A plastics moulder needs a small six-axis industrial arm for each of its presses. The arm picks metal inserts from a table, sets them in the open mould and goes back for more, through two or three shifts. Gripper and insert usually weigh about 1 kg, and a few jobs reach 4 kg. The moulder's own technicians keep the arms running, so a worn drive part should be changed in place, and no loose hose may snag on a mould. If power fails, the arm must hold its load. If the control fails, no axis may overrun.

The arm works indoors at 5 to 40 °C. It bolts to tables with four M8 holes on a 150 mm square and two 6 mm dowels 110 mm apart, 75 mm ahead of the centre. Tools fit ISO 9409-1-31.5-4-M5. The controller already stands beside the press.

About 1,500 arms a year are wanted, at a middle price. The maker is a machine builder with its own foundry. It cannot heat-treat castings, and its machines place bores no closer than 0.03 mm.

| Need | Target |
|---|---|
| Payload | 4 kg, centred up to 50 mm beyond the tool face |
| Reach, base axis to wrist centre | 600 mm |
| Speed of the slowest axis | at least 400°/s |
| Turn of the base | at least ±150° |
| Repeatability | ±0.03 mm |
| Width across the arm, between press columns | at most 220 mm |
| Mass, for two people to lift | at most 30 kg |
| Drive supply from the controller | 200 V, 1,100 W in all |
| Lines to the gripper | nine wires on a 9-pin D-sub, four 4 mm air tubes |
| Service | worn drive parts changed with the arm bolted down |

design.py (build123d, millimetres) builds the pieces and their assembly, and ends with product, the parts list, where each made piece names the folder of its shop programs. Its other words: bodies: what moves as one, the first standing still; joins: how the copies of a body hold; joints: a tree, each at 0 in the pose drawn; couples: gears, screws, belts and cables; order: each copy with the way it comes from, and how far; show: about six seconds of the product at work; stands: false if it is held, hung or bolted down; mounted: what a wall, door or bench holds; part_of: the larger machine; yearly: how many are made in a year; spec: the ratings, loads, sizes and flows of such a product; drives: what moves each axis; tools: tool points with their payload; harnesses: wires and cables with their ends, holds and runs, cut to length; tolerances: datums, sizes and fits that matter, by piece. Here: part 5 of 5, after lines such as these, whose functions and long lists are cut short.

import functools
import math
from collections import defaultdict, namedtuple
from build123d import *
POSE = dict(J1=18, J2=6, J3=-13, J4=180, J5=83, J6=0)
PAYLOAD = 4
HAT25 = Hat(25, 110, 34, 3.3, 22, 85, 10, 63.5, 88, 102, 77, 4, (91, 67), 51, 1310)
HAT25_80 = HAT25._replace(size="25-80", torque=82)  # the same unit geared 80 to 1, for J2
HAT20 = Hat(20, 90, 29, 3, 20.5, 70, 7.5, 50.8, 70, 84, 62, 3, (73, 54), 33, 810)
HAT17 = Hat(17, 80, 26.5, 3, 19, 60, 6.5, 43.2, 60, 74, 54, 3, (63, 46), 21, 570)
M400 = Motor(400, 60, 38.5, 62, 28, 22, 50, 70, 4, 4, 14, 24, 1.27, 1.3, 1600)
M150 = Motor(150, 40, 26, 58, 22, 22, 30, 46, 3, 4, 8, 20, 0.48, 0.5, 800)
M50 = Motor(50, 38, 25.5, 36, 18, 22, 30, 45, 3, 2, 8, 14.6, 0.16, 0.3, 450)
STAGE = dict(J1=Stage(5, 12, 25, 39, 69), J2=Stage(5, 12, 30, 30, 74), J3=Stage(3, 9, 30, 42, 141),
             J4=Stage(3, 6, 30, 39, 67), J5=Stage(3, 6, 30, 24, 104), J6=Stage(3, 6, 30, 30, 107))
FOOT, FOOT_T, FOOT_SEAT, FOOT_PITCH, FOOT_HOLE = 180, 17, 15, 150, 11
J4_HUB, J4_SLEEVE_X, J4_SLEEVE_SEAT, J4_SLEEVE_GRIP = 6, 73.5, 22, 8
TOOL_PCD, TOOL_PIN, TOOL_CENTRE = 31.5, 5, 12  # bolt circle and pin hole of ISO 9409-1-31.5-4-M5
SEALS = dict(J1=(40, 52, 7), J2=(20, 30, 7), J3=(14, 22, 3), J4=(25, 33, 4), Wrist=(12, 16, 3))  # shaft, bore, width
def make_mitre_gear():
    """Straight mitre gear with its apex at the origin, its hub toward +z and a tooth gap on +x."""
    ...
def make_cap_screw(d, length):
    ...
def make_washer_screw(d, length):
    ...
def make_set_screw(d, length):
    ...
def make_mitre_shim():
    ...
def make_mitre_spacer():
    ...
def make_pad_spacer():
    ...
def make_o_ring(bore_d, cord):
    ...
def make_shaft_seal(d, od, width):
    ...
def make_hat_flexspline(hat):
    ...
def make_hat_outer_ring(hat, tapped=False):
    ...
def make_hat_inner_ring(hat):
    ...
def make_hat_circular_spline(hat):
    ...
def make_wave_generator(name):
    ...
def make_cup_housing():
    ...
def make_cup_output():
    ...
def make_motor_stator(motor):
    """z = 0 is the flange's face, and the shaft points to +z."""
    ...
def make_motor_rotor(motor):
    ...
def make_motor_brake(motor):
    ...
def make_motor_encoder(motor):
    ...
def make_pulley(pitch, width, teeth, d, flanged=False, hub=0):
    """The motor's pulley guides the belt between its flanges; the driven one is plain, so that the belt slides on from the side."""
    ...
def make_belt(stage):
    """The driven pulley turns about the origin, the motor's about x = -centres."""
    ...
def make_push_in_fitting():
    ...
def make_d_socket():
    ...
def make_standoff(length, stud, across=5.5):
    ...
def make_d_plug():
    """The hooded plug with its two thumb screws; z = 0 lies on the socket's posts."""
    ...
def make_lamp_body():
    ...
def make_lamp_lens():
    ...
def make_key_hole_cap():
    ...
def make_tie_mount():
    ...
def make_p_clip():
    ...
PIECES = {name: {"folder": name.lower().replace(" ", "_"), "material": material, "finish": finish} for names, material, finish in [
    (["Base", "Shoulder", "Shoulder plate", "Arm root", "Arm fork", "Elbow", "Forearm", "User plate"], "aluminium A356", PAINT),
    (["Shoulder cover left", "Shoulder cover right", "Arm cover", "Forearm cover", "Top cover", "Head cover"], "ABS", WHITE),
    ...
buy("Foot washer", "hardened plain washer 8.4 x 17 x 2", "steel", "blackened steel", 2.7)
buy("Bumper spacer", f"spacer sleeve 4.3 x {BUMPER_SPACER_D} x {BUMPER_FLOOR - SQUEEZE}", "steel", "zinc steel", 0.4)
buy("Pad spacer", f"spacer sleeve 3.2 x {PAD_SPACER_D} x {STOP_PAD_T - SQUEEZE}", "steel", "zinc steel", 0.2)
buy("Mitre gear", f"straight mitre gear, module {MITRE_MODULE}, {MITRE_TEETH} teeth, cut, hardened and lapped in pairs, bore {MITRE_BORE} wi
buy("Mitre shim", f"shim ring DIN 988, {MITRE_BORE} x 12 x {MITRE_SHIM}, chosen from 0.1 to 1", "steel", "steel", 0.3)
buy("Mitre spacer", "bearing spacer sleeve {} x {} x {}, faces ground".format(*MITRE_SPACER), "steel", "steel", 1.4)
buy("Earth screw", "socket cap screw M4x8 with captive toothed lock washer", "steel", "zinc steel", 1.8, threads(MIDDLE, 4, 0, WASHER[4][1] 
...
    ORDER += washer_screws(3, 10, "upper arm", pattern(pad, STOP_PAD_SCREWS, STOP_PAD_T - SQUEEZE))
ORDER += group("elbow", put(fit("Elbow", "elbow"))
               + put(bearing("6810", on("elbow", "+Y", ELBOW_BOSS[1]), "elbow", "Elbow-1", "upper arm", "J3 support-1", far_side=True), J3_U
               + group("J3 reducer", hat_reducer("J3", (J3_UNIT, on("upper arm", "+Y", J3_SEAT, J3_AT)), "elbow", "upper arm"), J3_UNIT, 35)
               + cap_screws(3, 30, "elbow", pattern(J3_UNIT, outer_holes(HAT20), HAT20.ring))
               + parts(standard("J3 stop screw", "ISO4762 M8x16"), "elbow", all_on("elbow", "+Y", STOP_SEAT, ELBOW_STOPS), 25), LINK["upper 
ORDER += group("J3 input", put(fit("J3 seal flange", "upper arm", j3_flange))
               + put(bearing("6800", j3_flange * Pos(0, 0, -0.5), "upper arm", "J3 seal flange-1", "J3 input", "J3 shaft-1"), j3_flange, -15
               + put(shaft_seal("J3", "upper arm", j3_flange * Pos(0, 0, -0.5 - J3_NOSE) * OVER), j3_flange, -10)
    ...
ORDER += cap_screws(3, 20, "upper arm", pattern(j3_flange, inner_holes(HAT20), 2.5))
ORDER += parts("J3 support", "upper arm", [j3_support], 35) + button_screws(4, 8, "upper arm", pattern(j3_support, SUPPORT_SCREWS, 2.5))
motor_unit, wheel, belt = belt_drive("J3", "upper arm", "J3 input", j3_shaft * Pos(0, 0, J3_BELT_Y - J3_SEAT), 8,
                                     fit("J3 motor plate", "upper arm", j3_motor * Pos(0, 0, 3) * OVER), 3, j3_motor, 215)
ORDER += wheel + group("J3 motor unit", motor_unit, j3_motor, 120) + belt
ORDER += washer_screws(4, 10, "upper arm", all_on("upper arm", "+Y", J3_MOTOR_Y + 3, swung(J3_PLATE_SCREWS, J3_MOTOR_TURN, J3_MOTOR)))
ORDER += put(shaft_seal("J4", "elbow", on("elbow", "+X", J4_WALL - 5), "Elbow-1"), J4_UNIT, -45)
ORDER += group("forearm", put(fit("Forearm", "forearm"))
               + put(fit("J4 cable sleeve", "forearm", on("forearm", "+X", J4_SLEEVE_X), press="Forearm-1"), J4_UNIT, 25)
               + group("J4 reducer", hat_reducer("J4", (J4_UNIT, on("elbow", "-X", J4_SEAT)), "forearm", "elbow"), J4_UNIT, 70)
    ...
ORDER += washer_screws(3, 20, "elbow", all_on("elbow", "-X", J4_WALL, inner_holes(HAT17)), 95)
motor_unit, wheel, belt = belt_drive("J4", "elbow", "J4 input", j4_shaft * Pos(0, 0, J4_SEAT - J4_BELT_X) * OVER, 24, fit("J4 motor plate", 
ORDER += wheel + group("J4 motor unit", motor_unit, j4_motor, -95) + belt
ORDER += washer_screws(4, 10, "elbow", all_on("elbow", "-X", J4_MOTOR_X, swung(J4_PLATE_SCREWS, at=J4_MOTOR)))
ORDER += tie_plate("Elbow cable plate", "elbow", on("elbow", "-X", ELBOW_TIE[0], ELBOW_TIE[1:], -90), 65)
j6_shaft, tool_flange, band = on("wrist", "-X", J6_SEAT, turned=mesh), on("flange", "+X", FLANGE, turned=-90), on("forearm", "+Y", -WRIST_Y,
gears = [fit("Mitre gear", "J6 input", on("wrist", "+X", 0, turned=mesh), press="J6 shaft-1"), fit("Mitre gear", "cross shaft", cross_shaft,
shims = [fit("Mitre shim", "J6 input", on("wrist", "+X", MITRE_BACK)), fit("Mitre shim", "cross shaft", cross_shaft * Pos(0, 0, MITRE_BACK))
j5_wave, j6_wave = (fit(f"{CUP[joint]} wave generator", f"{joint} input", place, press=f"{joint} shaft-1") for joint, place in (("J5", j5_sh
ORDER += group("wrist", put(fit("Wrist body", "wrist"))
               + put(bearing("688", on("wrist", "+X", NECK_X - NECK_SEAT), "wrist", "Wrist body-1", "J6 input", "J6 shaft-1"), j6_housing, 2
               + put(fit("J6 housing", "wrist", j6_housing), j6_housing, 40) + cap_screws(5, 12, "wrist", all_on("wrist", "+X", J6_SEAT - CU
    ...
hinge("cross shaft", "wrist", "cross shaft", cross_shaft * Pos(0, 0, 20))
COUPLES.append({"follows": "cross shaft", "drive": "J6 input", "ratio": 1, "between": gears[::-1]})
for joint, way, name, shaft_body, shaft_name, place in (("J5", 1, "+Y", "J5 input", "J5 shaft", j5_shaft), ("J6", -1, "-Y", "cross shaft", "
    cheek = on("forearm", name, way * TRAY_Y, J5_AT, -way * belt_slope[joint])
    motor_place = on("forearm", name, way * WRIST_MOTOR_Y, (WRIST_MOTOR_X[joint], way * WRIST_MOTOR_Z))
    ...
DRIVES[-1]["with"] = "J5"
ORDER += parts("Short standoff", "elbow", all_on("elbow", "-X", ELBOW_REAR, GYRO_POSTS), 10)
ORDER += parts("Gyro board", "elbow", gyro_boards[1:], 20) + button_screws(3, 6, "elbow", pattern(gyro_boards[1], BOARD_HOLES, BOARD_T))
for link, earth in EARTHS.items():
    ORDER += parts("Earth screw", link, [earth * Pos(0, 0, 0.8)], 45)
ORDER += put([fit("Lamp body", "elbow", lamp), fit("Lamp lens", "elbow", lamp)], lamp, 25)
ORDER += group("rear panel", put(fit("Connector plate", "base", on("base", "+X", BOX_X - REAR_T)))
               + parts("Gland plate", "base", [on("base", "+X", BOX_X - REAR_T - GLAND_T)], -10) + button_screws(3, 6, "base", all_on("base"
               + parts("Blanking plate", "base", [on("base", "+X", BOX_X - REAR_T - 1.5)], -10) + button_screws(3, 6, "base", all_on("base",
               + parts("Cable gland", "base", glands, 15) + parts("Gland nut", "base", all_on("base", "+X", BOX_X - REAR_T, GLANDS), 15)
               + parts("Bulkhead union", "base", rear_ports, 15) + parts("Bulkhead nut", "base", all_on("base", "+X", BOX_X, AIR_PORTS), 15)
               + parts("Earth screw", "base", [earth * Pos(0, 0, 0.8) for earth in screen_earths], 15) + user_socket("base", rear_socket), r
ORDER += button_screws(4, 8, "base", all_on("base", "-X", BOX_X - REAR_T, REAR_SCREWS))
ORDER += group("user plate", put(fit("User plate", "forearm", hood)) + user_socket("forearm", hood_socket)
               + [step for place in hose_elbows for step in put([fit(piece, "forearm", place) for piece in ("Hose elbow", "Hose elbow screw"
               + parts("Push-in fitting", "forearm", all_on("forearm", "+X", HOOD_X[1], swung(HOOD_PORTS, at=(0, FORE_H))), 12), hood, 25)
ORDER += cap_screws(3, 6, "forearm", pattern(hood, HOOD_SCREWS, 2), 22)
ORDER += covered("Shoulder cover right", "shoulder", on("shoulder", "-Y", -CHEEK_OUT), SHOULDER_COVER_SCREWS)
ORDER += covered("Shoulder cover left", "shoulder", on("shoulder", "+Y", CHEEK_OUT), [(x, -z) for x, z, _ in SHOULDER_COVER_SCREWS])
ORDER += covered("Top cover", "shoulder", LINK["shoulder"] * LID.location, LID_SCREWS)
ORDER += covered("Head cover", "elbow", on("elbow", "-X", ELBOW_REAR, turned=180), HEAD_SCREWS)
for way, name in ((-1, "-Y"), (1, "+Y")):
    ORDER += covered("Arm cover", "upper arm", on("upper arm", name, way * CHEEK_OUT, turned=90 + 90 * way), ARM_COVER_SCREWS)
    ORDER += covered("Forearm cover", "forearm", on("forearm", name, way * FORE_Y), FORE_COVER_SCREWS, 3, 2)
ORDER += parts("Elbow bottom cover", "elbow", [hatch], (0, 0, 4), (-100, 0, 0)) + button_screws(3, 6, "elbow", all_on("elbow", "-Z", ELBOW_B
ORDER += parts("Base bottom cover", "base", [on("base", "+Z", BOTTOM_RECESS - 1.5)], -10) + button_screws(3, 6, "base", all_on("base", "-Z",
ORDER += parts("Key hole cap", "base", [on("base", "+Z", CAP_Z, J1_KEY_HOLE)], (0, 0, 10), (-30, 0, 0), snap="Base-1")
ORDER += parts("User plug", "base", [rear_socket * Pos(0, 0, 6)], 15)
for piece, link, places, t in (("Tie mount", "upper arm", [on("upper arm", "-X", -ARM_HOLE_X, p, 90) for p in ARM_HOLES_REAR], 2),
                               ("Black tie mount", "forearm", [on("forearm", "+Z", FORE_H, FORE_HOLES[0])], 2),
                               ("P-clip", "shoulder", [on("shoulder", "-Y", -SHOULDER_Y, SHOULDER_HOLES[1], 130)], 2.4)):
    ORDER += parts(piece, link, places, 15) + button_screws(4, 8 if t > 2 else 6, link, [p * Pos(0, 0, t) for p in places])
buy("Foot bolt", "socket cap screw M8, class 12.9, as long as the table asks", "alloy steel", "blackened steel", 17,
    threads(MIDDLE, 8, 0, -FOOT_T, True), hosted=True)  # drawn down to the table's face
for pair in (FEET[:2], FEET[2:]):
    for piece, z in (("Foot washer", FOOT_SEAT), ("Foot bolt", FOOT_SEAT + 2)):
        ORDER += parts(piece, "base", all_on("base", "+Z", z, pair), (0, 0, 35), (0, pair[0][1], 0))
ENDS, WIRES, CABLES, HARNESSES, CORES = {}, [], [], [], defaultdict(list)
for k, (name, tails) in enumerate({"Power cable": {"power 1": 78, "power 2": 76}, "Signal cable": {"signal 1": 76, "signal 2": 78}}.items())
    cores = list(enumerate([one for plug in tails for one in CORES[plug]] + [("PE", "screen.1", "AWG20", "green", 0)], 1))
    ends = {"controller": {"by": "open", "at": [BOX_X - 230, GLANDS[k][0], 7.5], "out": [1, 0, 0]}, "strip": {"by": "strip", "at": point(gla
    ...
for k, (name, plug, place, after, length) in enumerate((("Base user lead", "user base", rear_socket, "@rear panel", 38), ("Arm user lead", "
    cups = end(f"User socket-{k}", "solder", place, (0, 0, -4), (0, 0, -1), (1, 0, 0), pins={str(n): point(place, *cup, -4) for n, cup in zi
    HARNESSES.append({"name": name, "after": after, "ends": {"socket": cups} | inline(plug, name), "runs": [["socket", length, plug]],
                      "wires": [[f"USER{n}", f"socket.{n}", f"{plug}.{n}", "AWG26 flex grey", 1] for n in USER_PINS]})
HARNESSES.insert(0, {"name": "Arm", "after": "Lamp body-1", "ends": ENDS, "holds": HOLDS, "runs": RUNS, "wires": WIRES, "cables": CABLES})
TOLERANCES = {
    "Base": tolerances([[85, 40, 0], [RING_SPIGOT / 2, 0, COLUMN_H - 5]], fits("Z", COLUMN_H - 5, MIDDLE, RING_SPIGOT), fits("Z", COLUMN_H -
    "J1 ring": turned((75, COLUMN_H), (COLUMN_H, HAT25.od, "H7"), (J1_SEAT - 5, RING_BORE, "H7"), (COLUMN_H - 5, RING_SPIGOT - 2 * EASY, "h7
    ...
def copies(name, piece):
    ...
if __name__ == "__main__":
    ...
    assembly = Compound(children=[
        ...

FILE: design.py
        *copies("J4 shaft seal", make_shaft_seal(*SEALS["J4"])),  # J4 shaft seal
        *copies("J4 wave generator", make_wave_generator("J4")),  # J4 wave generator
        *copies("J5 belt", make_belt(STAGE["J5"])),  # J5 belt
        *copies("J6 belt", make_belt(STAGE["J6"])),  # J6 belt
        *copies("Key hole cap", make_key_hole_cap()),  # Key hole cap
        *copies("Lamp body", make_lamp_body()),  # Lamp body
        *copies("Lamp lens", make_lamp_lens()),  # Lamp lens
        *copies("Long standoff", make_standoff(LONG, 5)),  # Long standoff
        *copies("Mitre gear", make_mitre_gear()),  # Mitre gear
        *copies("Mitre shim", make_mitre_shim()),  # Mitre shim
        *copies("Mitre spacer", make_mitre_spacer()),  # Mitre spacer
        *copies("Motor 50 W brake", make_motor_brake(M50)),  # Motor 50 W brake
        *copies("Motor 50 W encoder", make_motor_encoder(M50)),  # Motor 50 W encoder
        *copies("Motor 50 W rotor", make_motor_rotor(M50)),  # Motor 50 W rotor
        *copies("Motor 50 W stator", make_motor_stator(M50)),  # Motor 50 W stator
        *copies("Motor 150 W brake", make_motor_brake(M150)),  # Motor 150 W brake
        *copies("Motor 150 W encoder", make_motor_encoder(M150)),  # Motor 150 W encoder
        *copies("Motor 150 W rotor", make_motor_rotor(M150)),  # Motor 150 W rotor
        *copies("Motor 150 W stator", make_motor_stator(M150)),  # Motor 150 W stator
        *copies("Motor 400 W brake", make_motor_brake(M400)),  # Motor 400 W brake
        *copies("Motor 400 W encoder", make_motor_encoder(M400)),  # Motor 400 W encoder
        *copies("Motor 400 W rotor", make_motor_rotor(M400)),  # Motor 400 W rotor
        *copies("Motor 400 W stator", make_motor_stator(M400)),  # Motor 400 W stator
        *copies("O-ring 35x1", make_o_ring(35, 1)),  # O-ring 35x1
        *copies("O-ring 38x1", make_o_ring(38, 1)),  # O-ring 38x1
        *copies("O-ring 46x1", make_o_ring(46, 1)),  # O-ring 46x1
        *copies("O-ring 52x1.5", make_o_ring(52, 1.5)),  # O-ring 52x1.5
        *copies("O-ring 54x1", make_o_ring(54, 1)),  # O-ring 54x1
        *copies("O-ring 63x1.5", make_o_ring(63, 1.5)),  # O-ring 63x1.5
        *copies("O-ring 64x1.5", make_o_ring(64, 1.5)),  # O-ring 64x1.5
        *copies("O-ring 65x1.5", make_o_ring(65, 1.5)),  # O-ring 65x1.5
        *copies("O-ring 67x1", make_o_ring(67, 1)),  # O-ring 67x1
        *copies("O-ring 73x1.5", make_o_ring(73, 1.5)),  # O-ring 73x1.5
        *copies("O-ring 91x1.5", make_o_ring(91, 1.5)),  # O-ring 91x1.5
        *copies("P-clip", make_p_clip()),  # P-clip
        *copies("Pad spacer", make_pad_spacer()),  # Pad spacer
        *copies("Plain pulley 3M6 24T bore 8", make_pulley(3, 6, 24, 8)),  # Plain pulley 3M6 24T bore 8
        *copies("Plain pulley 3M6 30T bore 8", make_pulley(3, 6, 30, 8)),  # Plain pulley 3M6 30T bore 8
        *copies("Plain pulley 3M6 39T bore 24", make_pulley(3, 6, 39, 24, hub=J4_HUB)),  # Plain pulley 3M6 39T bore 24
        *copies("Plain pulley 3M9 42T bore 8", make_pulley(3, 9, 42, 8)),  # Plain pulley 3M9 42T bore 8
        *copies("Plain pulley 5M12 39T bore 34", make_pulley(5, 12, 39, 34)),  # Plain pulley 5M12 39T bore 34
        *copies("Plain pulley 5M12 30T bore 14", make_pulley(5, 12, 30, 14)),  # Plain pulley 5M12 30T bore 14
        *copies("Pulley 3M6 30T bore 8", make_pulley(3, 6, 30, 8, flanged=True)),  # Pulley 3M6 30T bore 8
        *copies("Pulley 3M9 30T bore 8", make_pulley(3, 9, 30, 8, flanged=True)),  # Pulley 3M9 30T bore 8
        *copies("Pulley 5M12 25T bore 14", make_pulley(5, 12, 25, 14, flanged=True)),  # Pulley 5M12 25T bore 14
        *copies("Pulley 5M12 30T bore 14", make_pulley(5, 12, 30, 14, flanged=True)),  # Pulley 5M12 30T bore 14
        *copies("Push-in fitting", make_push_in_fitting()),  # Push-in fitting
        *copies("Reducer 14 flexspline and output", make_cup_output()),  # Reducer 14 flexspline and output
        *copies("Reducer 14 housing", make_cup_housing()),  # Reducer 14 housing
        *copies("Reducer 14 wave generator", make_wave_generator("cup")),  # Reducer 14 wave generator
        *copies("Reducer 14-80 flexspline and output", make_cup_output()),  # Reducer 14-80 flexspline and output
        *copies("Reducer 14-80 housing", make_cup_housing()),  # Reducer 14-80 housing
        *copies("Reducer 14-80 wave generator", make_wave_generator("cup")),  # Reducer 14-80 wave generator
        *copies("Reducer 17 bearing inner ring", make_hat_inner_ring(HAT17)),  # Reducer 17 bearing inner ring
        *copies("Reducer 17 bearing outer ring", make_hat_outer_ring(HAT17)),  # Reducer 17 bearing outer ring
        *copies("Reducer 17 circular spline", make_hat_circular_spline(HAT17)),  # Reducer 17 circular spline
        *copies("Reducer 17 flexspline", make_hat_flexspline(HAT17)),  # Reducer 17 flexspline
        *copies("Reducer 20 bearing inner ring", make_hat_inner_ring(HAT20)),  # Reducer 20 bearing inner ring
        *copies("Reducer 20 bearing outer ring", make_hat_outer_ring(HAT20)),  # Reducer 20 bearing outer ring
        *copies("Reducer 20 circular spline", make_hat_circular_spline(HAT20)),  # Reducer 20 circular spline
        *copies("Reducer 20 flexspline", make_hat_flexspline(HAT20)),  # Reducer 20 flexspline
        *copies("Reducer 25 bearing inner ring", make_hat_inner_ring(HAT25)),  # Reducer 25 bearing inner ring
        *copies("Reducer 25-80 bearing inner ring", make_hat_inner_ring(HAT25_80)),  # Reducer 25-80 bearing inner ring
        *copies("Reducer 25-80 bearing outer ring", make_hat_outer_ring(HAT25_80)),  # Reducer 25-80 bearing outer ring
        *copies("Reducer 25-80 circular spline", make_hat_circular_spline(HAT25_80)),  # Reducer 25-80 circular spline
        *copies("Reducer 25-80 flexspline", make_hat_flexspline(HAT25_80)),  # Reducer 25-80 flexspline
        *copies("Reducer 25 circular spline", make_hat_circular_spline(HAT25)),  # Reducer 25 circular spline
        *copies("Reducer 25 flexspline", make_hat_flexspline(HAT25)),  # Reducer 25 flexspline
        *copies("Reducer 25 tapped outer ring", make_hat_outer_ring(HAT25, tapped=True)),  # Reducer 25 tapped outer ring
        *copies("Set screw M3x4, thread lock", make_set_screw(3, 4)),  # Set screw M3x4, thread lock
        *copies("Set screw M5x6, thread lock", make_set_screw(5, 6)),  # Set screw M5x6, thread lock
        *copies("Set screw M5x10, thread lock", make_set_screw(5, 10)),  # Set screw M5x10, thread lock
        *copies("Short standoff", make_standoff(SHORT, 5)),  # Short standoff
        *copies("Socket post", make_standoff(5, 5, 4.8)),  # Socket post
        *copies("Stop screw", make_cap_screw(8, 10)),  # Stop screw
        *copies("Tie mount", make_tie_mount()),  # Tie mount
        *copies("User plug", make_d_plug()),  # User plug
        *copies("User socket", make_d_socket()),  # User socket
        *copies("Washer screw M3x10", make_washer_screw(3, 10)),  # Washer screw M3x10
        *copies("Washer screw M3x20", make_washer_screw(3, 20)),  # Washer screw M3x20
        *copies("Washer screw M4x10", make_washer_screw(4, 10)),  # Washer screw M4x10
        *copies("Washer screw M4x12", make_washer_screw(4, 12)),  # Washer screw M4x12
        *copies("Wrist shaft seal", make_shaft_seal(*SEALS["Wrist"])),  # Wrist shaft seal
    ])

product = {
    "name": "Compact six-axis industrial robot arm",
    "yearly": 1500,
    "pieces": PIECES,
    "bodies": BODIES,
    "joins": JOINS,
    "joints": JOINTS,
    "couples": sorted(COUPLES, key=lambda couple: ("belt" in couple, "unit" not in couple)),
    "drives": DRIVES,
    "tools": [{"on": "Tool flange-1", "at": point(tool_flange), "payload_kg": PAYLOAD}],
    "harnesses": HARNESSES,
    "tolerances": TOLERANCES,
    "order": ORDER,
    "stands": False,
    "mounted": ["Base-1"],
    "part_of": "robot cell",  # the arm is sold whole; the cell's table takes the foot bolts
    "spec": {"grams": 27000, "volts": 200, "watts": 1100, "mates": [["Tool flange-1", f"PCD {TOOL_PCD}"], ["Base-1", f"holes {FOOT_PITCH}"]]},
    "show": [{"move": {"J1": -35, "J2": -55, "J3": 5, "J5": -50, "J6": 90}, "seconds": 1.3},
             {"move": {"J2": -15, "J3": 10, "J5": -5}, "seconds": 0.8},
             {"move": {"J1": 55, "J2": -25, "J3": 45, "J4": -110, "J5": -35, "J6": -90}, "seconds": 1.4},
             {"move": {"J2": -50, "J3": 80, "J4": -205, "J5": -105, "J6": -280}, "seconds": 1.2},
             {"move": {joint: 0 for joint in POSE}, "seconds": 1.6}],
}
